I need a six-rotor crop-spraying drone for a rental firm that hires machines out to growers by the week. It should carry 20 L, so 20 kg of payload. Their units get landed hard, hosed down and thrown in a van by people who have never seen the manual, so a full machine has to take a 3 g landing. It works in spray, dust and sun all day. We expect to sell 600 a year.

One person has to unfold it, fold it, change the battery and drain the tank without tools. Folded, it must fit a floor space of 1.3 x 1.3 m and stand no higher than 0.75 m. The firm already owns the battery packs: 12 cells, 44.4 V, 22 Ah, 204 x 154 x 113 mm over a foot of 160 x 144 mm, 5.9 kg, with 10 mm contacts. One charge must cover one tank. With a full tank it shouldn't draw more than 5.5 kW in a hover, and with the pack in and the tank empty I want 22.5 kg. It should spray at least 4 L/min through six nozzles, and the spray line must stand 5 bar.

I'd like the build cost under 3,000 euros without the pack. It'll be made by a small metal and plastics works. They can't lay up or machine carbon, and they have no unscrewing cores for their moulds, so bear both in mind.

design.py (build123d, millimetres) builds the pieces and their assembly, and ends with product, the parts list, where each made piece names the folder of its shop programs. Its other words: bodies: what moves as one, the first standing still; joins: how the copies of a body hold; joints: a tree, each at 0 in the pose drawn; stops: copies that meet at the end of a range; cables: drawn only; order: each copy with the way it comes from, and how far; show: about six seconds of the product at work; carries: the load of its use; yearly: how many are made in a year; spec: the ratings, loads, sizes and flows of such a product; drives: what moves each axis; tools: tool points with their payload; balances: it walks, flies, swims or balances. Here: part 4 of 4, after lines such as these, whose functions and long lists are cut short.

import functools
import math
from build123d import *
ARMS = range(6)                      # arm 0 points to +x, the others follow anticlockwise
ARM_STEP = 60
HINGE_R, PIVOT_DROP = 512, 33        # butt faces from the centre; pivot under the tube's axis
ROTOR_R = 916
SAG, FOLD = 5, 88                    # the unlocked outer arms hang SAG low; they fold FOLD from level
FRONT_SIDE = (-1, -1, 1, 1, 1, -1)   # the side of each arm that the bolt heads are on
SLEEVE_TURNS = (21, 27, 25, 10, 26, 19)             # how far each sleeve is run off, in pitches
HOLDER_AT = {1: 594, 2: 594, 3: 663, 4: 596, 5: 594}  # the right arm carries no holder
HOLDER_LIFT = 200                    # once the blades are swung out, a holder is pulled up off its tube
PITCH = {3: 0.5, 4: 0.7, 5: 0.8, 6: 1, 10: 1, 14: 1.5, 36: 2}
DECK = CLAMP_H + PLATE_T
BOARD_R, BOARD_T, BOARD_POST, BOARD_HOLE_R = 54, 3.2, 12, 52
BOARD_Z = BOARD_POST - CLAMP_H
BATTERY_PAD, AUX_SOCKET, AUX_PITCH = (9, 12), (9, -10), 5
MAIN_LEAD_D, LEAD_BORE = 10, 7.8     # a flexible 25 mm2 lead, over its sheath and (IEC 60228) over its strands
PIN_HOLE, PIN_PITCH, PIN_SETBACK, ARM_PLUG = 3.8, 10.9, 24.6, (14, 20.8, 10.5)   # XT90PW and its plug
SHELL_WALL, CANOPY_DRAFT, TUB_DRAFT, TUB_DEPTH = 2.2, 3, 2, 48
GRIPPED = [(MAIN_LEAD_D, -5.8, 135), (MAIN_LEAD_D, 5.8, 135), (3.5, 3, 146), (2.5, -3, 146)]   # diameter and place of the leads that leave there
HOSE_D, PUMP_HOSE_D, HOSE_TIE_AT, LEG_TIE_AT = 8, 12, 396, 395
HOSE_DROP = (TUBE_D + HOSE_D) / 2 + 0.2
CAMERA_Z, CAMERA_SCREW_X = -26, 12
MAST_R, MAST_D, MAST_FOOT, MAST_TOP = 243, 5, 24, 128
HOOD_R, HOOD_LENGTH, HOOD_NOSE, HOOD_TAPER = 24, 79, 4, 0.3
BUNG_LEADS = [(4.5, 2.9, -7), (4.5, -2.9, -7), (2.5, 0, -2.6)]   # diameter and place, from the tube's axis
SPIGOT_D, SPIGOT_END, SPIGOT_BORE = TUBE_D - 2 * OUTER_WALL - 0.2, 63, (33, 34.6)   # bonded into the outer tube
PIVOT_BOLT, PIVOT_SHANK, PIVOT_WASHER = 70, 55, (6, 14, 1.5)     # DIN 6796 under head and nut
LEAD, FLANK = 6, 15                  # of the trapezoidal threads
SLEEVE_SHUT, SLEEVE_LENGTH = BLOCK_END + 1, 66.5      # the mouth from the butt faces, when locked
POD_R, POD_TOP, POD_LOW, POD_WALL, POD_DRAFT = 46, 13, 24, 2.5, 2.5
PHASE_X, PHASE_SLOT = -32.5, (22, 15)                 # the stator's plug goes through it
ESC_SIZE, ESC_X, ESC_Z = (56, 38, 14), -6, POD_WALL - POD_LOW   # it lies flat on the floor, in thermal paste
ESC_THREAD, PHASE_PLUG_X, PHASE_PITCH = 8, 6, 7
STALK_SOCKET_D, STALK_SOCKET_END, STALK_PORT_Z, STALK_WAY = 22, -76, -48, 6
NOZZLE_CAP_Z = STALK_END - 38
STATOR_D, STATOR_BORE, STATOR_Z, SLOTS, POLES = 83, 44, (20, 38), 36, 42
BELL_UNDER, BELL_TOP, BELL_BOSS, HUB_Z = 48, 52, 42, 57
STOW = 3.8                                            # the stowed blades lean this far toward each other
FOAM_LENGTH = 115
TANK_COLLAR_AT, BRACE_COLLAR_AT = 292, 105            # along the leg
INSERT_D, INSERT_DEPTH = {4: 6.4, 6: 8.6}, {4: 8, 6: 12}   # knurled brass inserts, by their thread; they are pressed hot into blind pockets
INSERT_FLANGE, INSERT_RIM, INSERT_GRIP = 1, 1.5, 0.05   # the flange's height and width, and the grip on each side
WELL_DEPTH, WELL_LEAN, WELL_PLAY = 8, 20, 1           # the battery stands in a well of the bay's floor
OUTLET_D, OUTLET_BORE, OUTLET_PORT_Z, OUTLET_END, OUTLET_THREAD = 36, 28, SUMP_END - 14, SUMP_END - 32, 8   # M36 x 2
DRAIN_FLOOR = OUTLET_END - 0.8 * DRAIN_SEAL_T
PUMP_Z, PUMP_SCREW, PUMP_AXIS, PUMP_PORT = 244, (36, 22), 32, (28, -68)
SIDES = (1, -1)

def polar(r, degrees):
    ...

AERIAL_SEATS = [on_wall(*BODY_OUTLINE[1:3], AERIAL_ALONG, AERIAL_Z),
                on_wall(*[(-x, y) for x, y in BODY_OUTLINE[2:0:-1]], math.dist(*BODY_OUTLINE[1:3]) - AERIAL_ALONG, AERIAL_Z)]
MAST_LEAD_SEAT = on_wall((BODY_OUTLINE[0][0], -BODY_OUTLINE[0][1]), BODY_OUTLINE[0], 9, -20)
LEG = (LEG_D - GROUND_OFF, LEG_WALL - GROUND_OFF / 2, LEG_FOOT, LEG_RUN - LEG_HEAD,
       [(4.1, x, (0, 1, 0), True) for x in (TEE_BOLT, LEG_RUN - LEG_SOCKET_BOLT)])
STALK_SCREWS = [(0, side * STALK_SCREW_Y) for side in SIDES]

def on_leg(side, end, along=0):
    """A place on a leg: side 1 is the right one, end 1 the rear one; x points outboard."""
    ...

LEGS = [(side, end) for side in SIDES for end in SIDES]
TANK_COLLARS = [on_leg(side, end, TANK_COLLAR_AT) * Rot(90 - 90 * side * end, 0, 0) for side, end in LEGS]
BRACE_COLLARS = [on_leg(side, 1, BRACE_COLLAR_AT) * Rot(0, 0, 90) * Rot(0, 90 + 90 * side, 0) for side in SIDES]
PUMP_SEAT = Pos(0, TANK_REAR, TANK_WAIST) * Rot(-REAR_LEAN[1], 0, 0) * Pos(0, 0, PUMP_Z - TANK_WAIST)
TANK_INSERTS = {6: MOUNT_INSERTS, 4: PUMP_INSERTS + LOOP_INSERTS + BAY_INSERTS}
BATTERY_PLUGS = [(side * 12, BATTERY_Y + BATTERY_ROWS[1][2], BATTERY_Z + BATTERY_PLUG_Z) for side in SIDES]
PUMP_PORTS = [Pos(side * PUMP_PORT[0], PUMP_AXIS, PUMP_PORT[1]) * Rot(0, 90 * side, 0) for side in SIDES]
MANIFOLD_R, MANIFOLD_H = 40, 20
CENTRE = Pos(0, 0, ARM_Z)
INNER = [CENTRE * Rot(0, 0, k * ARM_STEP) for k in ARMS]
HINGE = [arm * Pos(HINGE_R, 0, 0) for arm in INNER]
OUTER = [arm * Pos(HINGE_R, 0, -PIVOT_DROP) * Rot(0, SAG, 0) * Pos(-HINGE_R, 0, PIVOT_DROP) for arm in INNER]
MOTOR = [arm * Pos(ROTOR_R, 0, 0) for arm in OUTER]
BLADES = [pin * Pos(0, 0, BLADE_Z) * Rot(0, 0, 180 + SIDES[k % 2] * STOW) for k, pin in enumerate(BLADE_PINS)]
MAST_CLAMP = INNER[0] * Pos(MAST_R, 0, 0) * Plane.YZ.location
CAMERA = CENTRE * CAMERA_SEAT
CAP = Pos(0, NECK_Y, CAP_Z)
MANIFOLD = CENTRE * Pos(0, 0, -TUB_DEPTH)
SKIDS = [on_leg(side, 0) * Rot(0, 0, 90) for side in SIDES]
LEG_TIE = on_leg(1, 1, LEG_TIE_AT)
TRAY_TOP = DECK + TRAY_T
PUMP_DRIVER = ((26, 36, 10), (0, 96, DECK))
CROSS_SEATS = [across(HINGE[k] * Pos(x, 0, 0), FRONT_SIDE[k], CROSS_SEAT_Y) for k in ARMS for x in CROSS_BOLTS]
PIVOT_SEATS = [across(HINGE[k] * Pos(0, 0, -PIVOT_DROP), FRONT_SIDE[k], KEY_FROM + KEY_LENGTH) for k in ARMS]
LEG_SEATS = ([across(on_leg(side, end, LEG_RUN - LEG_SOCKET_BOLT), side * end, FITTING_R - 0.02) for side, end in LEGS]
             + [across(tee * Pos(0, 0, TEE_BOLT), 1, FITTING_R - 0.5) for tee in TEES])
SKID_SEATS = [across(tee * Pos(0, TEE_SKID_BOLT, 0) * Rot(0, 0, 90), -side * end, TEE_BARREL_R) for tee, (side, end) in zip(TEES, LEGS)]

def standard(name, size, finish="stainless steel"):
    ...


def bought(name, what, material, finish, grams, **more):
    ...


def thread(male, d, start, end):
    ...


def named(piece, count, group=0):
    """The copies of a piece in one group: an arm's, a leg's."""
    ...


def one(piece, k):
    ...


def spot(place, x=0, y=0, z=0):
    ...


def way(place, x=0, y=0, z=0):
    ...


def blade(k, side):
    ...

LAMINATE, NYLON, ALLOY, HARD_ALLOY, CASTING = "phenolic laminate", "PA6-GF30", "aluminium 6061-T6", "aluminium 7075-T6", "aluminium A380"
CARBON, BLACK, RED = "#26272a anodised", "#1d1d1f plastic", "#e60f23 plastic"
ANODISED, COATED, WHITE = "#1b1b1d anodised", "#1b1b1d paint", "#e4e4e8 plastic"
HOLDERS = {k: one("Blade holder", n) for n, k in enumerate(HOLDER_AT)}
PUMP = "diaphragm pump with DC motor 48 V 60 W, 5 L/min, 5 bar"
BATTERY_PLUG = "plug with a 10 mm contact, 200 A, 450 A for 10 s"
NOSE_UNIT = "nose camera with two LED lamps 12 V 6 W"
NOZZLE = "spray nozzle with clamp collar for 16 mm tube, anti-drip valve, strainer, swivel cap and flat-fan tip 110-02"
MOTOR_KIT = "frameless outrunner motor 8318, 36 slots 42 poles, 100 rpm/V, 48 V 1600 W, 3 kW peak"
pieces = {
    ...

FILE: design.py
    **bought("Board post", "insulating standoff M3 x 12, female", "PA6", BLACK, 0.3, threads=[thread(False, 3, (0, 0, 0), (0, 0, BOARD_POST))]),
    **bought("Arm socket", "XT90PW socket 90 A", "PA6", "#f0b400 plastic", 9), **bought("Arm plug", "XT90 plug 90 A", "PA6", "#f0b400 plastic", 7),
    **bought("Phase plug", "keyed three-pole angled plug 90 A", "PA6", "#f0b400 plastic", 7),
    **bought("Arm fuse", "surface-mount fuse 100 A, 60 V", "FR4", "white plastic", 2),
    **bought("Auxiliary plug", "XT30 socket with plug 15 A", "PA6", "#f0b400 plastic", 2),
    **bought("Flight controller", "agricultural flight controller with gyros and barometer 5 V 3 W", "aluminium", "#3a3d42 paint", 87),
    **bought("Power module", "power module 60 V to 5 V 3 A and 12 V 2 A, with battery monitor", "aluminium", ANODISED, 41),
    **bought("Receiver", "radio receiver with telemetry and video link 12 V 3 W", "aluminium", ANODISED, 36),
    **bought("Pump driver", "pump speed controller 60 V 5 A", "aluminium", ANODISED, 22),
    **bought("Root collar", "grommet 40 x 46 x 3.6", "rubber EPDM", "black rubber", 7),
    **bought("Lead grommet", "split strain-relief grommet for a 32 mm hole, four ways", "rubber EPDM", "black rubber", 8),
    **bought("Antenna grommet", "split grommet 3.5 x 6.5 x 2.2", "rubber EPDM", "black rubber", 0.3),
    **bought("Hatch trim", "edge trim for 2 mm sheet, 100 long", "PVC", BLACK, 2.5),
    **bought("End cord", "sponge rubber cord 1.5 mm, cut to length", "foam", "black rubber", 0.1), **bought("Side cord", "sponge rubber cord 1.5 mm, cut to length", "foam", "black rubber", 0.1),
    **bought("Hose tie", "cable tie 3.6 x 200", "PA6", BLACK, 0.7), **bought("Leg tie", "cable tie 3.6 x 140", "PA6", BLACK, 0.5),
    **bought("Camera", NOSE_UNIT, "ABS", BLACK, 70, threads=[thread(False, 3, (side * CAMERA_SCREW_X, 0, 0), (side * CAMERA_SCREW_X, 0, 8)) for side in SIDES]),
    **bought("Lamp", NOSE_UNIT, "PC", "#e8e2c8 plastic", 1), **bought("Camera lens", NOSE_UNIT, "glass", "#0c1a30 plastic", 1),
    **bought("Aerial", "whip aerial 2.4 GHz with bulkhead elbow", "TPE", BLACK, 12, threads=[thread(True, 6, (0, 0, 0), (0, 0, -8))]),
    **standard("Aerial nut", "ISO4035 M6"),
    **bought("Satellite antenna", "GNSS antenna with compass 5 V 0.5 W", "ABS", "white plastic", 45),
    **bought("Speed controller", "potted motor driver (ESC) 60 V 80 A, 120 A peak", "aluminium", ANODISED, 85,
             threads=[thread(False, 4, (x, y, 0), (x, y, ESC_THREAD)) for x, y in STALK_SCREWS]),
    **bought("Hose fitting", "push-in fitting 8 mm, M10 x 1 taper thread coated with sealant", "acetal (POM)", "#1c2a5a plastic", 6, threads=[thread(True, 10, (0, 0, 0), (0, 0, -6.5))]),
    **bought("Nozzle body", NOZZLE, NYLON, BLACK, 36), **bought("Nozzle cap", NOZZLE, "acetal (POM)", "#0f7a4a plastic", 9),
    **bought("Stator", MOTOR_KIT, "copper", "copper", 320), **bought("Magnet ring", MOTOR_KIT, "steel", ANODISED, 160),
    **bought("Pod spacer", "shim ring 4 x 8 x 1.2", "stainless steel", "stainless steel", 0.4), **bought("Phase grommet", "split oval grommet for a 15 x 22 slot in 2.5 mm, bore 9", "rubber EPDM", "black rubber", 1.3),
    **bought("Shaft shim", "shim ring 12 x 15.5 x 1", "stainless steel", "stainless steel", 0.6),   # the end screw, at 2 N m, draws bell, shim, inner rings and spacer together
    **bought("Skid plug", "ribbed tube plug 18 x 1.5", "HDPE", BLACK, 2), **bought("Brace plug", "ribbed tube plug 16 x 2", "HDPE", BLACK, 1),
    **bought("Mount insert", "flanged knurled heat-set insert M6 x 13", "brass", "brass", 3.6, threads=[thread(False, 6, (0, 0, INSERT_FLANGE), (0, 0, -INSERT_DEPTH[6]))]),
    **bought("Tank insert", "flanged knurled heat-set insert M4 x 9", "brass", "brass", 1.8, threads=[thread(False, 4, (0, 0, INSERT_FLANGE), (0, 0, -INSERT_DEPTH[4]))]),
    **bought("Vent plug", "breather plug with tether", "silicone", "#8fb4e6 plastic", 2),
    **bought("Outlet", "spin-weld tank outlet M36 x 2 with a 12 mm push-in port", "HDPE", BLACK, 22, threads=[thread(True, OUTLET_D, (0, 0, OUTLET_END + OUTLET_THREAD), (0, 0, OUTLET_END))]),
    **bought("Drain cap", "filter cap M36 x 2", "PP", BLACK, 9, threads=[thread(False, OUTLET_D, (0, 0, OUTLET_END + OUTLET_THREAD), (0, 0, DRAIN_FLOOR))]),
    **bought("Strainer", "tube strainer 22 x 33, 50 mesh", "PP", "#3aa6e0 plastic", 2), **bought("Drain seal", "flat seal 27 x 36 x 2", "rubber FKM", "black rubber", 1.6),
    **bought("Pump", PUMP, "PA6-GF30", BLACK, 380, threads=[thread(False, 14, port.position, (port * Pos(0, 0, -9)).position) for port in PUMP_PORTS]),
    **bought("Pump rotor", PUMP, "steel", "steel", 160),
    **bought("Pump fitting", "push-in fitting 12 mm, M14 x 1.5, with sealing ring", "PP", "#3aa6e0 plastic", 6, threads=[thread(True, 14, (0, 0, 0), (0, 0, -7))]),
    **bought("Manifold", "push-in manifold 12 mm to 6 x 8 mm with flow meter 5 V", "acetal (POM)", BLACK, 55),
    **bought("Strap loop", "footman loop 38 mm", "stainless steel", "blackened steel", 9),
    **bought("Battery", "lithium polymer battery pack 44.4 V 22 Ah 25 C, with protection board, fuse and thermistor", "PC", "#2a2b30 plastic", 5900),
    **bought("Battery strap", "hook-and-loop battery strap 38 x 500", "fabric", "black fabric", 20), **bought("Front strap", "hook-and-loop battery strap 38 x 600", "fabric", "black fabric", 24),
    # one pin and one socket, so that they can't be swapped; drawn alike
    **bought("Plus plug", f"anti-spark {BATTERY_PLUG}", "PA6", "#d8202a plastic", 28), **bought("Minus plug", BATTERY_PLUG, "PA6", BLACK, 28),
}

ARM_SET = {"Outer knuckle": 1, "Pivot bush": 2, "Arm pin": 1, "Outer tube": 1, "Pod top": 1, "Pod bottom": 1, "Pod seal": 1, "Pod spacer": 2, "Phase grommet": 1,
           "Pod screw": 4, "Speed controller": 1, "Phase plug": 1, "Guard": 1, "Guard screw": 2, "Stalk socket": 1,
           "Stalk screw": 2, "Hose fitting": 1, "Stalk": 1, "Nozzle body": 1, "Nozzle cap": 1, "Motor base": 1, "Motor screw": 4, "Stator": 1, "Bearing outer ring": 2}
ROTOR_SET = {"Motor bell": 1, "Magnet ring": 1, "Motor shaft": 1, "Shaft shim": 1, "Shaft washer": 1, "Shaft screw": 1, "Bearing inner ring": 2, "Bearing spacer": 1, "Hub saddle": 1, "Hub screw": 4,
             "Blade pin": 2, "Blade washer": 2, "Hub bar": 1, "Hub bar screw": 2}
bodies = {"frame": ["Bottom plate-1"], "pump rotor": ["Pump rotor-1"], "cap": ["Filler cap-1", "Cap gasket-1", "Vent plug-1"],
          "drain cap": ["Drain cap-1", "Drain seal-1", "Strainer-1"]}
joints = [
    {"name": "pump", "type": "hinge", "on": "frame", "moves": "pump rotor", "at": spot(PUMP_SEAT, y=PUMP_AXIS), "axis": way(PUMP_SEAT, z=1)},
    {"name": "cap", "type": "screw", "on": "frame", "moves": "cap", "at": spot(CAP), "axis": [0, 0, 1], "pitch": LEAD, "range": [0, 1440], "comes_out": True},
    {"name": "drain", "type": "screw", "on": "frame", "moves": "drain cap", "at": [0, 0, OUTLET_END], "axis": [0, 0, -1], "pitch": PITCH[OUTLET_D], "range": [0, 1440], "comes_out": True},
]
stops, drives = [], [{"joint": "pump", "by": ["Pump-1", "Pump rotor-1"], "rated": 0.15, "peak": 0.4, "speed": 18000}]
for k in ARMS:
    n = k + 1
    bodies[f"arm {n}"] = [copy for piece, count in ARM_SET.items() for copy in named(piece, count, k)]
    bodies[f"rotor {n}"] = [copy for piece, count in ROTOR_SET.items() for copy in named(piece, count, k)]
    bodies[f"sleeve {n}"] = [one("Lock sleeve", k), one("Lock ring", k)]
    joints += [
        # The conical washers keep 7 kN on the four bushes and the lug, all of them metal. Two faces of 5.9 mm mean radius, bronze on steel
        # with a friction of 0.1 when oily, hold 8.3 N m against the arm's 6. Thrust closes the butt faces.
        {"name": f"fold {n}", "type": "hinge", "on": "frame", "moves": f"arm {n}", "at": spot(HINGE[k], z=-PIVOT_DROP), "axis": way(HINGE[k], y=1),
         "range": [-SAG, FOLD - SAG], "holds_by": [one("Pivot bush", 2 * k), one("Cheek bush", 2 * k)]},
        {"name": f"lock {n}", "type": "screw", "on": f"arm {n}", "moves": f"sleeve {n}", "at": spot(OUTER[k], HINGE_R), "axis": way(OUTER[k], x=1),
         "pitch": LEAD, "range": [-360 * SLEEVE_TURNS[k], 0], "after": {f"fold {n}": -SAG}, "comes_out": True},
        {"name": f"rotor {n}", "type": "hinge", "on": f"arm {n}", "moves": f"rotor {n}", "at": spot(MOTOR[k], z=HUB_Z), "axis": way(MOTOR[k], z=1)},
    ]
    stops += [*[{"joint": f"fold {n}", "at": at, "between": [one("Outer knuckle", k), one("Inner knuckle", k)]} for at in (-SAG, FOLD - SAG)],
              {"joint": f"lock {n}", "at": -360 * SLEEVE_TURNS[k], "between": [one("Lock sleeve", k), one("Inner knuckle", k)]}]
    drives.append({"joint": f"rotor {n}", "by": [one("Stator", k), one("Magnet ring", k)], "rated": 3.4, "peak": 7, "speed": 21360})
    for side, letter in enumerate("ab"):
        name = f"blade {n}{letter}"
        bodies[name] = [blade(k, side), one("Blade bush", 2 * k + side)]
        joints.append({"name": name, "type": "hinge", "on": f"rotor {n}", "moves": name, "at": spot(BLADES[2 * k + side]), "axis": way(MOTOR[k], z=-SIDES[side]),
                       "range": [0, 180 + 2 * STOW], "holds_by": [one("Blade washer", 2 * k + side), blade(k, side)]})
        stops += [{"joint": name, "at": at, "between": [blade(k, side), one("Hub saddle", k)]} for at in (0, 180 + 2 * STOW)]
    if k in HOLDERS:
        bodies[f"holder {n}"] = [HOLDERS[k]]
        joints.append({"name": f"holder {n}", "type": "slide", "on": f"arm {n}", "moves": f"holder {n}", "at": spot(OUTER[k], HOLDER_AT[k]), "axis": way(OUTER[k], z=1),
                       "range": [0, HOLDER_LIFT], "loose": True, "after": {f"blade {n}{letter}": 90 + STOW for letter in "ab"}})

joins = [
    # the avionics stand on foam tape
    *[[one(piece, 0), "Avionics tray-1", "glue"] for piece in ("Flight controller", "Power module", "Receiver")], ["Pump driver-1", "Top plate-1", "glue"],
    *[[copy, "Bottom plate-1", "press"] for copy in named("Root nut", 24)],
    *[[copy, "Distribution board-1", "solder"] for copy in named("Arm socket", 6) + named("Arm fuse", 6) + named("Auxiliary plug", 2)],
    *[[copy, "Lower shell-1", "snap"] for copy in ["Lead grommet-1", "Antenna grommet-1"] + named("Leg boot", 4)],
    *[[copy, "Top plate-1", "press"] for copy in named("Hatch trim", 2)], *[[copy, "Canopy-1", "glue"] for copy in named("End cord", 2) + named("Side cord", 4)],
    ["Mast clamp-1", "Inner tube-1", "clamp"], ["Mast-1", "Mast clamp-1", "glue"], ["Satellite antenna-1", "Mast-1", "glue"],
    *[[one("Leg collar", k), one("Leg", leg), "clamp"] for k, leg in enumerate((0, 1, 2, 3, 0, 2))],
    ["Leg tie-1", "Leg-1", "tie"],
    *[[one(piece, k), one("Skid", k // 2), "press"] for piece in ("Skid foam", "Skid plug") for k in range(4)],
    *[[copy, "Brace-1", "press"] for copy in named("Brace plug", 2)],
    *[[copy, "Tank-1", "press"] for copy in named("Mount insert", 4) + named("Tank insert", 15)],
    ["Outlet-1", "Tank-1", "weld"], ["Cap gasket-1", "Filler cap-1", "press"], ["Vent plug-1", "Filler cap-1", "press"],
    ["Strainer-1", "Drain cap-1", "press"], ["Drain seal-1", "Drain cap-1", "press"],
    ["Battery-1", "Tank-1", "rests"],
    # these plugs, the arms' and the phases' hold by their sprung contacts and pull out by hand
    ["Plus plug-1", "Battery-1", "press"], ["Minus plug-1", "Battery-1", "press"],
    # the straps close by hook and loop
    ["Battery strap-1", "Battery-1", "tie"],
    *[[("Front strap-1", "Battery strap-1")[k // 2], one("Strap loop", k), "tie"] for k in range(4)],
]
for k in ARMS:
    joins += [[one("Root clamp", k + half), one("Inner tube", k), "clamp"] for half in (0, 6)]
    joins += [[one("Blade bush", 2 * k + side), blade(k, side), "press"] for side in (0, 1)]
    joins += [[copy, one(seat, k), how] for piece, seat, how in (("Pivot bush", "Outer knuckle", "press"), ("Cheek bush", "Inner knuckle", "glue")) for copy in named(piece, 2, k)]
    joins += [[one(a, k), one(b, k), how] for a, b, how in (
        ("Arm plug", "Arm socket", "press"), ("Inner knuckle", "Inner tube", "glue"), ("Outer knuckle", "Outer tube", "glue"),
        ("Pod top", "Outer tube", "clamp"), ("Pod bottom", "Outer tube", "clamp"), ("Phase plug", "Speed controller", "press"),
        ("Stalk", "Stalk socket", "glue"), ("Nozzle body", "Stalk", "clamp"), ("Stator", "Motor base", "glue"), ("Magnet ring", "Motor bell", "glue"),
        ("Motor shaft", "Motor bell", "press"), ("Arm pin", "Outer knuckle", "press"), ("Phase grommet", "Pod top", "snap"), ("Hose tie", "Inner tube", "tie"),
        ("Lead bung", "Inner knuckle", "snap"))]
    # the spacer is faced to the distance between the base's shoulders, so the bearings keep their play; their k5 journal is drawn at its nominal size
    joins += [[copy, one(seat, k), "press"] for piece, seat in (("Bearing outer ring", "Motor base"), ("Bearing inner ring", "Motor shaft"))
              for copy in named(piece, 2, k)]


# ---------------------------------------------------------------- order of assembly
def put(what, side=None, travel=0):
    return {"put": [what] if isinstance(what, str) else what, **({"from": side, "travel": travel} if side else {})}


def group(name, *steps):
    return {"group": name, "steps": list(steps)}


def bolted(bolt, nut, seats, which, length):
    return [step for k in which for step in (put(one(bolt, k), way(seats[k][0], z=1), length + 5), put(one(nut, k), way(seats[k][1], z=1), 20))]


UP, DOWN, AFT, AHEAD = [0, 0, 1], [0, 0, -1], [0, 1, 0], [0, -1, 0]


def inner_arm_steps(k):
    out, back = way(INNER[k], x=1), way(INNER[k], x=-1)
    mast = [put("Mast clamp-1", out, 286), put("Mast screw-1", way(MAST_CLAMP, x=-1), 25), put("Mast nut-1", way(MAST_CLAMP, x=1), 15)] if k == 0 else []
    return [group(f"inner arm {k + 1}", put(one("Inner tube", k)), put(one("Root collar", k), back, 110), *mast, put(one("Inner knuckle", k), out, 70),
                  *[put(named(piece, 2, k), way(CROSS_SEATS[2 * k][end], z=1), travel)
                    for piece, end, travel in (("Knuckle bolt", 0, 65), ("Knuckle washer", 1, 20), ("Knuckle nut", 1, 20))],
                  put(one("Root clamp", k), DOWN, 30), put(one("Root clamp", k + 6), UP, 30), put(one("Key screw", k), UP, 20),
                  put(one("Clamp screw", k), DOWN, 35), put(one("Clamp screw", k + 6), UP, 35)),
            put(f"@inner arm {k + 1}", UP, 70)]


def outer_arm_steps(k):
    n = k + 1
    up, down, out, back = way(MOTOR[k], z=1), way(MOTOR[k], z=-1), way(MOTOR[k], x=1), way(MOTOR[k], x=-1)
    sleeve_at = HINGE_R + SLEEVE_SHUT + SLEEVE_TURNS[k] * LEAD
    threaded_on = sorted([(sleeve_at, f"@sleeve {n}")] + ([(HOLDER_AT[k], HOLDERS[k])] if k in HOLDERS else []), reverse=True)
    bearings = [[one("Bearing outer ring", 2 * k + i), one("Bearing inner ring", 2 * k + i)] for i in (0, 1)]
    return [
        group(f"bell {n}", put(one("Motor bell", k)), put(one("Motor shaft", k), up, 60), put(one("Magnet ring", k), down, 45)),
        group(f"motor {n}", put(one("Motor base", k)), put(one("Stator", k), up, 40),
              put(bearings[0], down, 15), put(one("Bearing spacer", k), up, 40), put(bearings[1], up, 15),
              put(one("Shaft shim", k), up, 10), put(f"@bell {n}", up, 50), put(one("Shaft washer", k), down, 10), put(one("Shaft screw", k), down, 20)),
        # the plug on the stator's leads goes down through the slot with the motor, and is plugged in just before the pod is shut
        group(f"pod top {n}", put(one("Pod top", k)), put(f"@motor {n}", up, 20), put(named("Motor screw", 4, k), down, 35), put(one("Phase grommet", k), down, 20)),
        group(f"pod bottom {n}", put(one("Pod bottom", k)), put(one("Speed controller", k), up, 25), put(one("Stalk socket", k), down, 15), put(named("Stalk screw", 2, k), down, 20)),
        *[group(f"blade {n}{letter}", put(blade(k, side)), put(one("Blade bush", 2 * k + side), up, 15)) for side, letter in enumerate("ab")],
        group(f"sleeve {n}", put(one("Lock sleeve", k)), put(one("Lock ring", k), back, 60)),
        group(f"knuckle {n}", put(one("Outer knuckle", k)), *[put(one("Pivot bush", 2 * k + side), way(OUTER[k], y=SIDES[side]), 15) for side in (0, 1)]),
        group(f"hub {n}", put(one("Hub saddle", k)), put(named("Blade pin", 2, k), down, 25)),
        group(f"outer arm {n}", put(one("Outer tube", k)), put(f"@pod bottom {n}", down, 30), put(one("Pod seal", k), up, 30), put(named("Pod spacer", 2, k), up, 30),
              put(one("Phase plug", k), up, 30), put(f"@pod top {n}", up, 35), put(named("Pod screw", 4, k), up, 30),
              put(one("Guard", k), down, 110), put(named("Guard screw", 2, k), down, 45),
              put(one("Hose fitting", k), back, 15), put(one("Stalk", k), down, 30), put([one("Nozzle body", k), one("Nozzle cap", k)], down, 25),
              put(f"@hub {n}", up, 15), put(named("Hub screw", 4, k), up, 25),
              put(named("Blade washer", 2, k), up, 25), *[put(f"@blade {n}{letter}", up, 35) for letter in "ab"],
              put(one("Hub bar", k), up, 15), put(named("Hub bar screw", 2, k), up, 25),
              *[put(copy, back, round(x - HINGE_R + SLEEVE_LENGTH + 10)) for x, copy in threaded_on],
              put(f"@knuckle {n}", back, 90), put(one("Arm pin", k), up, 15)),
        # the plug on the arm's leads is fed in through the inner tube, under its cross bolts, and plugged in through the hatch
        {"put": [one("Arm plug", k)], "path": [spot(Rot(0, 0, k * ARM_STEP), *move) for move in ((12, 0, 0), (0, 0, -3.7), (424.5, 0, 0), (0, 0, 1.5), (120, 0, 0))]},
        put(one("Lead bung", k), way(HINGE[k], x=1), HOOD_LENGTH + 10), put(f"@outer arm {n}", out, HOOD_LENGTH + 20),
        *[put(one("Cheek bush", 2 * k + side), way(HINGE[k], y=SIDES[side]), 15) for side in (0, 1)], *bolted("Pivot bolt", "Pivot nut", PIVOT_SEATS, [k], PIVOT_BOLT)]


def gear_steps(side):
    legs = (2 * side, 2 * side + 1)
    down = way(on_leg(*LEGS[2 * side]), z=-1)
    ends = [way(SKIDS[side], x=end) for end in (-1, 1)]
    return [put(named("Leg", 2, side), down, 55), *bolted("Leg bolt", "Leg nut", LEG_SEATS, legs, 35),
            put(named("Leg collar", 2, side), down, TANK_COLLAR_AT + 15),
            put(one("Leg collar", 4 + side), down, BRACE_COLLAR_AT + 15),
            group(f"skid {side + 1}", put(one("Skid", side)), *[put(one("Skid tee", k), [0, LEGS[k][1], 0], 230) for k in legs],
                  *bolted("Skid bolt", "Skid nut", SKID_SEATS, legs, 30),
                  *[put(one(piece, k), end, travel) for piece, travel in (("Skid foam", FOAM_LENGTH + 10), ("Skid plug", 20)) for k, end in zip(legs, ends)]),
            put(f"@skid {side + 1}", down, 65), *bolted("Leg bolt", "Leg nut", LEG_SEATS, [k + 4 for k in legs], 35)]


order = [
    put("Bottom plate-1"), put(named("Root nut", 24), DOWN, 10),
    put(named("Board post", 3), UP, 30), put(named("Board screw", 3), DOWN, 15),
    group("board", put("Distribution board-1"), put(named("Arm socket", 6) + named("Arm fuse", 6) + named("Auxiliary plug", 2), UP, 15)),
    put("@board", UP, 30), put(named("Board screw", 3, 1), UP, 30),
    *[step for k in ARMS for step in inner_arm_steps(k)],
    group("deck", put("Top plate-1"), put(named("Leg standoff", 8), DOWN, 10), put(named("Leg standoff screw", 8), UP, 20), put("Pump driver-1", UP, 15),
          put("Hatch trim-1", AHEAD, 15), put("Hatch trim-2", AFT, 15)),
    put(named("Shell standoff", 4), UP, 55), put("@deck", UP, 65), put(named("Root bolt", 24), UP, 65),
    group("lower shell", put("Lower shell-1"), put("Lead grommet-1", DOWN, 15), put("Antenna grommet-1", way(MAST_LEAD_SEAT, z=1), 10),
          put(["Camera-1", "Lamp-1", "Lamp-2", "Camera lens-1"], way(CAMERA, z=1), 15), put(named("Camera screw", 2), way(CAMERA, z=-1), 15),
          *[step for k, seat in enumerate(AERIAL_SEATS) for step in (put(one("Aerial", k), way(seat, z=1), 20), put(one("Aerial nut", k), way(seat, z=-1), 15))]),
    put("@lower shell", DOWN, 70), put(named("Shell screw", 4, 1), DOWN, 40), put("Manifold-1", DOWN, 15), put(named("Manifold screw", 2), DOWN, 40),
    put(named("Leg socket", 4), DOWN, 35), put(named("Leg socket screw", 8), DOWN, 45),
    *[put(one("Leg boot", k), way(on_leg(*leg), z=-1), 40) for k, leg in enumerate(LEGS)],
    *gear_steps(0), *gear_steps(1),
    *[step for k in ARMS for step in outer_arm_steps(k)],
    group("tray", put("Avionics tray-1"), put(["Flight controller-1", "Power module-1", "Receiver-1"], UP, 15)), put("@tray", UP, 30), put(named("Shell screw", 4), UP, 20),
    group("canopy", put("Canopy-1"), put(named("End cord", 2) + named("Side cord", 4), DOWN, 10)),
    put("@canopy", UP, 60), put(named("Canopy screw", 4), DOWN, 70), put("Mast-1", UP, 25), put("Satellite antenna-1", UP, 15),
    group("tank", put("Tank-1"), *[put(one(piece, k), way(seat, z=1), 20) for piece, d in (("Mount insert", 6), ("Tank insert", 4)) for k, seat in enumerate(TANK_INSERTS[d])],
          put(named("Strap loop", 4), UP, 10), put(named("Loop screw", 8), UP, 20), put("Outlet-1", DOWN, 25),
          group("drain cap", put("Drain cap-1"), put("Drain seal-1", UP, 15), put("Strainer-1", UP, 15)), put("@drain cap", DOWN, 35),
          put(["Pump-1", "Pump rotor-1"], way(PUMP_SEAT, y=1), 15), put(named("Pump screw", 4), way(PUMP_SEAT, y=1), 25),
          *[put(one("Pump fitting", k), way(port, z=1), 15) for k, port in enumerate(PUMP_PORTS)]),
    put("@tank", AHEAD, 450), *[put(one(piece, k), way(collar, x=1), 55) for k, collar in enumerate(TANK_COLLARS) for piece in ("Collar washer", "Tank bolt")],
    put("Brace-1", AFT, 15), put(named("Collar washer", 2, 2), AHEAD, 15), put(named("Brace bolt", 2), AHEAD, 65), put(named("Brace spacer", 2), AFT, 30), put(named("Brace nut", 2), AFT, 20),
    # the collars are pinched last, where tank and brace have put them
    *[put(one("Collar screw", k), way(collar, x=1), 25) for k, collar in enumerate(TANK_COLLARS + BRACE_COLLARS)],
    *[put(one("Brace plug", k), [side, 0, 0], 15) for k, side in enumerate(SIDES)],

    {"put": named("Hose tie", 6) + ["Leg tie-1"], "in_place": "tied"},
    {"put": ["Battery-1"], "path": [[0, 0, WELL_DEPTH + 2], [0, 350, 0]]}, {"put": ["Front strap-1", "Battery strap-1"], "in_place": "threaded"}, put(["Plus plug-1", "Minus plug-1"], AFT, 25),
    group("cap", put("Filler cap-1"), put("Cap gasket-1", DOWN, 35), put("Vent plug-1", UP, 15)), {**put("@cap", UP, 30), "lead": LEAD, "at": spot(CAP)},
]


#   Each arm: 100 A fuse -> XT90 -> speed controller.
#   Pump: 5 A fuse -> XT30 -> pump driver -> pump lead (1.4 A). Avionics: 5 A fuse -> XT30 -> power module.
# 5 V 3 A from the power module: flight controller, and through it the satellite antenna and the flow meter.
# 12 V 2 A from the power module, through the controller: receiver, nose camera and lamps.
# The controller sends each speed controller and the pump driver a signal lead. The motors run without sensors or brakes.
# Each lead ends in a plug, but for the two that are soldered to the board; only the power plugs are drawn
# There is no stop button: the pilot disarms by radio, and pulling the anti-spark plug cuts every drive.
def run(d, finish, points, first=None, last=None):
    """points: (body, place); the lead passes each along the circle through it and its neighbours."""
    at = [Vector(p) for body, p in points]
    legs = [b - a for a, b in zip(at, at[1:])]
    ways = [Vector(first) if first else legs[0], *[a / a.dot(a) + b / b.dot(b) for a, b in zip(legs, legs[1:])], Vector(last) if last else legs[-1]]
    return {"d": d, "finish": finish, "through": [[body, [round(v, 2) for v in p], [round(v, 4) for v in w.normalized()]] for (body, p), w in zip(points, ways)]}


def on(place, *points, body="frame"):
    return [(body, spot(place, *p)) for p in points]


def slack(first):
    """Two loose turns of a lead in the outer tube. They store 65 mm; the fold draws out 42, and they spring back with it."""
    return [(HINGE_R + 100 + 28 * n, *polar(14.5, first + 90 * n)) for n in range(9)]


def over_fold(k, y, z):
    """From the bung, which grips it, through the outer knuckle's mouth."""
    return on(HINGE[k], (-6, y, z), (1, y, z)) + on(OUTER[k], (HINGE_R + 14, y, z), (HINGE_R + SPIGOT_END, y, z), body=f"arm {k + 1}")


def gripped(lead):
    d, x, y = GRIPPED[lead]
    return [(x, y, z - TUB_DEPTH) for z in (14, 7, -4)]


RED_LEAD, BLACK_LEAD, HOSE = "#d8202a rubber", "black rubber", "clear"
SOCKET_Z, UNIT_Z, FLOOR = BOARD_Z + BOARD_T + ARM_PLUG[2] / 2, TRAY_TOP + 7.5, Location()
ESC_END, PHASE_Z = ROTOR_R + ESC_X - ESC_SIZE[0] / 2, ESC_Z + ESC_SIZE[2] + 4
# these let the pod's top be lifted far enough to reach the plug
PHASE_LOOPS = [[(-4, 19, -4), (-17, 26, -5), (-30, 15, -5), (-31, 4, 1)], [(4, 24, -1), (-18, 31, -1), (-31, 17, -1), (-32, 5, 5)], [(7, 23, -4), (-13, 37, -2), (-35, 14, -6), (-35, 2, 0)]]
cables = []
for k in ARMS:
    arm, end, side = f"arm {k + 1}", 1 if k < 3 else -1, -FRONT_SIDE[k]
    for y, finish, (d, *way_out) in zip((5, -5), (BLACK_LEAD, RED_LEAD), BUNG_LEADS):
        cables.append(run(d, finish, on(INNER[k], (BOARD_R + ARM_PLUG[0], y, SOCKET_Z), (100, y, -5), (451, y, -10), (484, y, -8)) + over_fold(k, *way_out)
                          + on(OUTER[k], *slack(12 * y - 90), (ESC_END, y, -11), body=arm), way(INNER[k], x=1), way(OUTER[k], x=1)))
    # a braided sleeve, shrunk on at both ends, makes one stiff loom of the three where they slide
    cables.append(run(11, "black fabric", over_fold(k, 0, -6.4)[1:]))
    x = end * (22, 16, -16)[k % 3]
    inward = on(INNER[k], (64, 0, 12)) if k % 3 else on(CENTRE, (x + 6 * end, end * 57, 19), (end * 38, end * 44, 11), (end * 50, end * 14, 9), (end * 64, end * 3, 8))
    down = [(x, end * 57, DECK)] if k % 3 == 0 else [(x + math.copysign(2, x), end * 52, DECK + 4), (x + math.copysign(6, x), end * 55, DECK - 7)]
    cables.append(run(2.5, "#e8e8e8 rubber", on(CENTRE, (x, end * 22, UNIT_Z), (x, end * 43, UNIT_Z + 1), *down) + inward
                      + on(INNER[k], (90, 0, 5), (451, 0, -7), (486, 0, -5.5)) + over_fold(k, *BUNG_LEADS[2][1:])
                      + on(OUTER[k], *slack(90), (ESC_END, 0, -9.5), body=arm), [0, end, 0], way(OUTER[k], x=1)))
    for n, loop in enumerate(PHASE_LOOPS):
        dx, dy = polar(2.1, 120 * n - 30)
        cables.append(run(3.5, BLACK_LEAD, on(MOTOR[k], (PHASE_PLUG_X + (n - 1) * PHASE_PITCH, 5, PHASE_Z), *loop, (PHASE_X + dx, dy, STATOR_Z[0] - 3), body=arm),
                          way(MOTOR[k], y=1), way(MOTOR[k], z=1)))
    z = -TUB_DEPTH - MANIFOLD_H / 2
    cables.append(run(HOSE_D, HOSE, on(INNER[k], (MANIFOLD_R - 12, 0, z), (70, 0, z), (160, 0, z), (MAST_R, 0, -38), *[(HOSE_TIE_AT + x, 0, -HOSE_DROP) for x in (-16, -4, 8)],
                                       (451, side * 20, -31), (HINGE_R, side * 49, -PIVOT_DROP))
                      + on(OUTER[k], (566, side * 42, -36), (676, side * 12, -40), (796, 0, -42), (ROTOR_R - 45, 0, STALK_PORT_Z), (ROTOR_R - 20, 0, STALK_PORT_Z), body=arm)))
for side, finish, plug in ((-1, BLACK_LEAD, BATTERY_PLUGS[1]), (1, RED_LEAD, BATTERY_PLUGS[0])):
    x, y, z = plug
    lane = GRIPPED[side > 0][1]
    cables.append(run(MAIN_LEAD_D, finish, on(CENTRE, (side * BATTERY_PAD[0], BATTERY_PAD[1], BOARD_Z + BOARD_T), (side * 9, 21, 7), (side * 8, 45, 16), (lane, 79, 9), (lane, 122, -10),
                                              *gripped(side > 0), (lane, 139, -67), (lane, 150, -78), (lane, 166, -82))
                      + on(FLOOR, (side * 7, y + 34, z + 72), (side * 8, y + 59.5, z + 61.5), (side * 10, y + 70, z + 36), (x, y + 59.5, z + 10.5), (x, y + 34, z)), [0, 0.2, 1], AHEAD))
px, py, pz = spot(PUMP_SEAT * PUMP_PORTS[0], z=4)
DRIVER_Y, DRIVER_Z = (PUMP_DRIVER[1][1] - 16, PUMP_DRIVER[1][1] + 16), DECK + 5
LEG_HOSE, THROUGH_TIE = (LEG[0] + PUMP_HOSE_D) / 2 + 0.2, (-14, -4, 4, 14)
cables += [
    run(3, BLACK_LEAD, on(CENTRE, (AUX_SOCKET[0], AUX_SOCKET[1], 8), (13, -5, 20), (22, 18, 21), (19, 45, 23), (8, 63, 30), (4, DRIVER_Y[0], DRIVER_Z)), UP, AFT),
    run(3, BLACK_LEAD, on(CENTRE, (-AUX_SOCKET[0], AUX_SOCKET[1], 8), (-8, -20, 22), (-7, -49, 21), (-10, -61, 29), (-21, -60, 43), (-50, -46, 44), (-63, -32, 38), (-63, -18, UNIT_Z)), UP, AFT),
    *[run(3.5, BLACK_LEAD, on(CENTRE, *[(side * x, side * y, UNIT_Z) for x, y in ((54, 18), (52, 29), (47, 34), (40, 36), (33, 34), (28, 29), (26, 22))]), [0, side, 0], [0, -side, 0])
      for side in SIDES],
    run(2.5, "#e8e8e8 rubber", on(CENTRE, (-3, 22, UNIT_Z), (-3, 50, UNIT_Z), (-3, DRIVER_Y[0], DRIVER_Z)), AFT, AFT),
    # the pump's lead and hose go up the right rear leg, clear of the battery's way out
    run(3.5, BLACK_LEAD, on(CENTRE, (3, DRIVER_Y[1], DRIVER_Z), (3, 123, DECK + 1), (3, 132, 12), (3, 144, -18), *gripped(2))
        + on(FLOOR, (7, 146, 459), (18, 145, 454), (60, 138, 445), (108, 102, 431)) + on(LEG_TIE, *[(-5.5, 10.6, z) for z in THROUGH_TIE[::-1]])
        + on(FLOOR, (152, 100, 352), (158, 170, 326), (120, 226, 314), (55, 250, 312), (12, 255, 302)) + on(PUMP_SEAT, (0, PUMP_AXIS, 42)), AFT, DOWN),
    run(2.5, BLACK_LEAD, on(CENTRE, (-24, 14, -58), (-45, 30, -64), (-52, 90, -68), (-36, 138, -68), (-17, 146, -65), (-6, 146, -60), *gripped(3)[::-1], (-4, 144, -18), (-9, 131, 12), (-15, 124, DECK + 1),
                            (-18, 110, DECK + 7), (-17, 76, DECK + 8), (-9, 48, UNIT_Z), (-9, 22, UNIT_Z)), last=AHEAD),
    run(3.5, BLACK_LEAD, on(CENTRE, (MAST_R + 12, 0, MAST_TOP), (MAST_R + 20, -5, 85), (MAST_R + 6, -22, 30), (MAST_R - 10, -28, -6), (MAST_R - 38, -26, -22))
        + on(CENTRE * MAST_LEAD_SEAT, (0, 0, 12), (0, 0, 1), (0, 0, -4)) + on(CENTRE, (144, -28, -9), (145, -35, 18), (130, -36, 33), (90, -34, 35), (48, -44, 37), (32, -37, UNIT_Z), (28, -22, UNIT_Z)), DOWN, AFT),
    run(4, BLACK_LEAD, on(CAMERA, (0, 9, 0), (0, 9, -10)) + on(CENTRE, (0, -105, -6), (0, -72, 8), (0, -58, 27), (0, -42, UNIT_Z + 1), (0, -22, UNIT_Z)), last=AFT),
    run(2, BLACK_LEAD, on(CENTRE * AERIAL_SEATS[0], (0, 0, -8), (0, 9, -16)) + on(CENTRE, (136, 48, 22), (122, 38, 32), (90, 33, 35), (69, 30, UNIT_Z), (64, 18, UNIT_Z)), last=AHEAD),
    run(2, BLACK_LEAD, on(CENTRE * AERIAL_SEATS[1], (0, 0, -8), (0, 9, -16)) + on(CENTRE, (-136, 48, 22), (-120, 42, 33), (-60, 56, 42), (30, 56, 45), (55, 40, 41), (58, 18, UNIT_Z)), last=AHEAD),
    run(PUMP_HOSE_D, HOSE, on(FLOOR, (0, OUTLET_D / 2, OUTLET_PORT_Z), (0, 42, OUTLET_PORT_Z), (-8, 100, 92), (-56, 150, 106), (-104, 194, 142), (-92, 235, 168), (-px - 18, py, pz), (-px, py, pz))),
    run(PUMP_HOSE_D, HOSE, on(FLOOR, (px, py, pz), (px + 18, py, pz), (108, 240, 196), (160, 206, 260), (181, 150, 310), (168, 104, 345))
        + on(LEG_TIE, *[(0, LEG_HOSE, z) for z in THROUGH_TIE]) + on(FLOOR, (126, 96, 435), (70, 116, 449.5), (22, 102, 454))
        + on(MANIFOLD, (0, MANIFOLD_R + 8, -MANIFOLD_H / 2), (0, MANIFOLD_R - 12, -MANIFOLD_H / 2))),
]


def each(joint, value, part=""):
    return {f"{joint} {k + 1}{part}": value(k) for k in ARMS}


show = [
    {"move": each("fold", lambda k: FOLD - SAG), "seconds": 1},
    {"move": each("fold", lambda k: -SAG), "seconds": 1},
    {"move": {**each("blade", lambda k: 90 + STOW, "a"), **each("blade", lambda k: 90 + STOW, "b")}, "seconds": 0.8},
    {"move": {f"holder {k + 1}": HOLDER_LIFT for k in HOLDER_AT}, "seconds": 0.4},
    {"move": each("lock", lambda k: -360 * SLEEVE_TURNS[k]), "seconds": 0.8},
    {"move": {**each("rotor", lambda k: 1800 * (-1) ** k), "pump": 3600}, "seconds": 3, "steady": True},
]

product = {
    "name": "Six-rotor folding crop sprayer, 20 L",
    "yearly": 600,
    "pieces": pieces,
    "bodies": bodies,
    "joins": joins,
    "joints": joints,
    "stops": stops,
    "drives": drives,
    "cables": cables,
    "order": order,
    "show": show,
    "tools": [{"on": "Tank-1", "at": [0, -10, 240], "payload_kg": 20}],
    "balances": True,
    "carries": [{"on": ["Tank-1"], "newtons": 200}],
    "spec": {"grams": 22500, "volts": 44.4, "watts": 5500,
             "loads": [{"in": "Tank-1", "bar": 0.05},              # the tank is vented: 0.2 m of water at 2.5 g
                       {"joint": "fold 1", "newton_metres": 62},    # full thrust, less the arm's weight
                       {"on": "Pod top-1", "newtons": 167, "way": way(MOTOR[0], z=1), "at": spot(MOTOR[0], z=POD_TOP)}],
             "flows": [{"of": "water", "bar": 5, "in": spot(MOTOR[0], -STALK_SOCKET_D / 2 - 18, 0, STALK_PORT_Z), "out": spot(MOTOR[0], z=NOZZLE_CAP_Z - 15), "bore": 4}]},
}
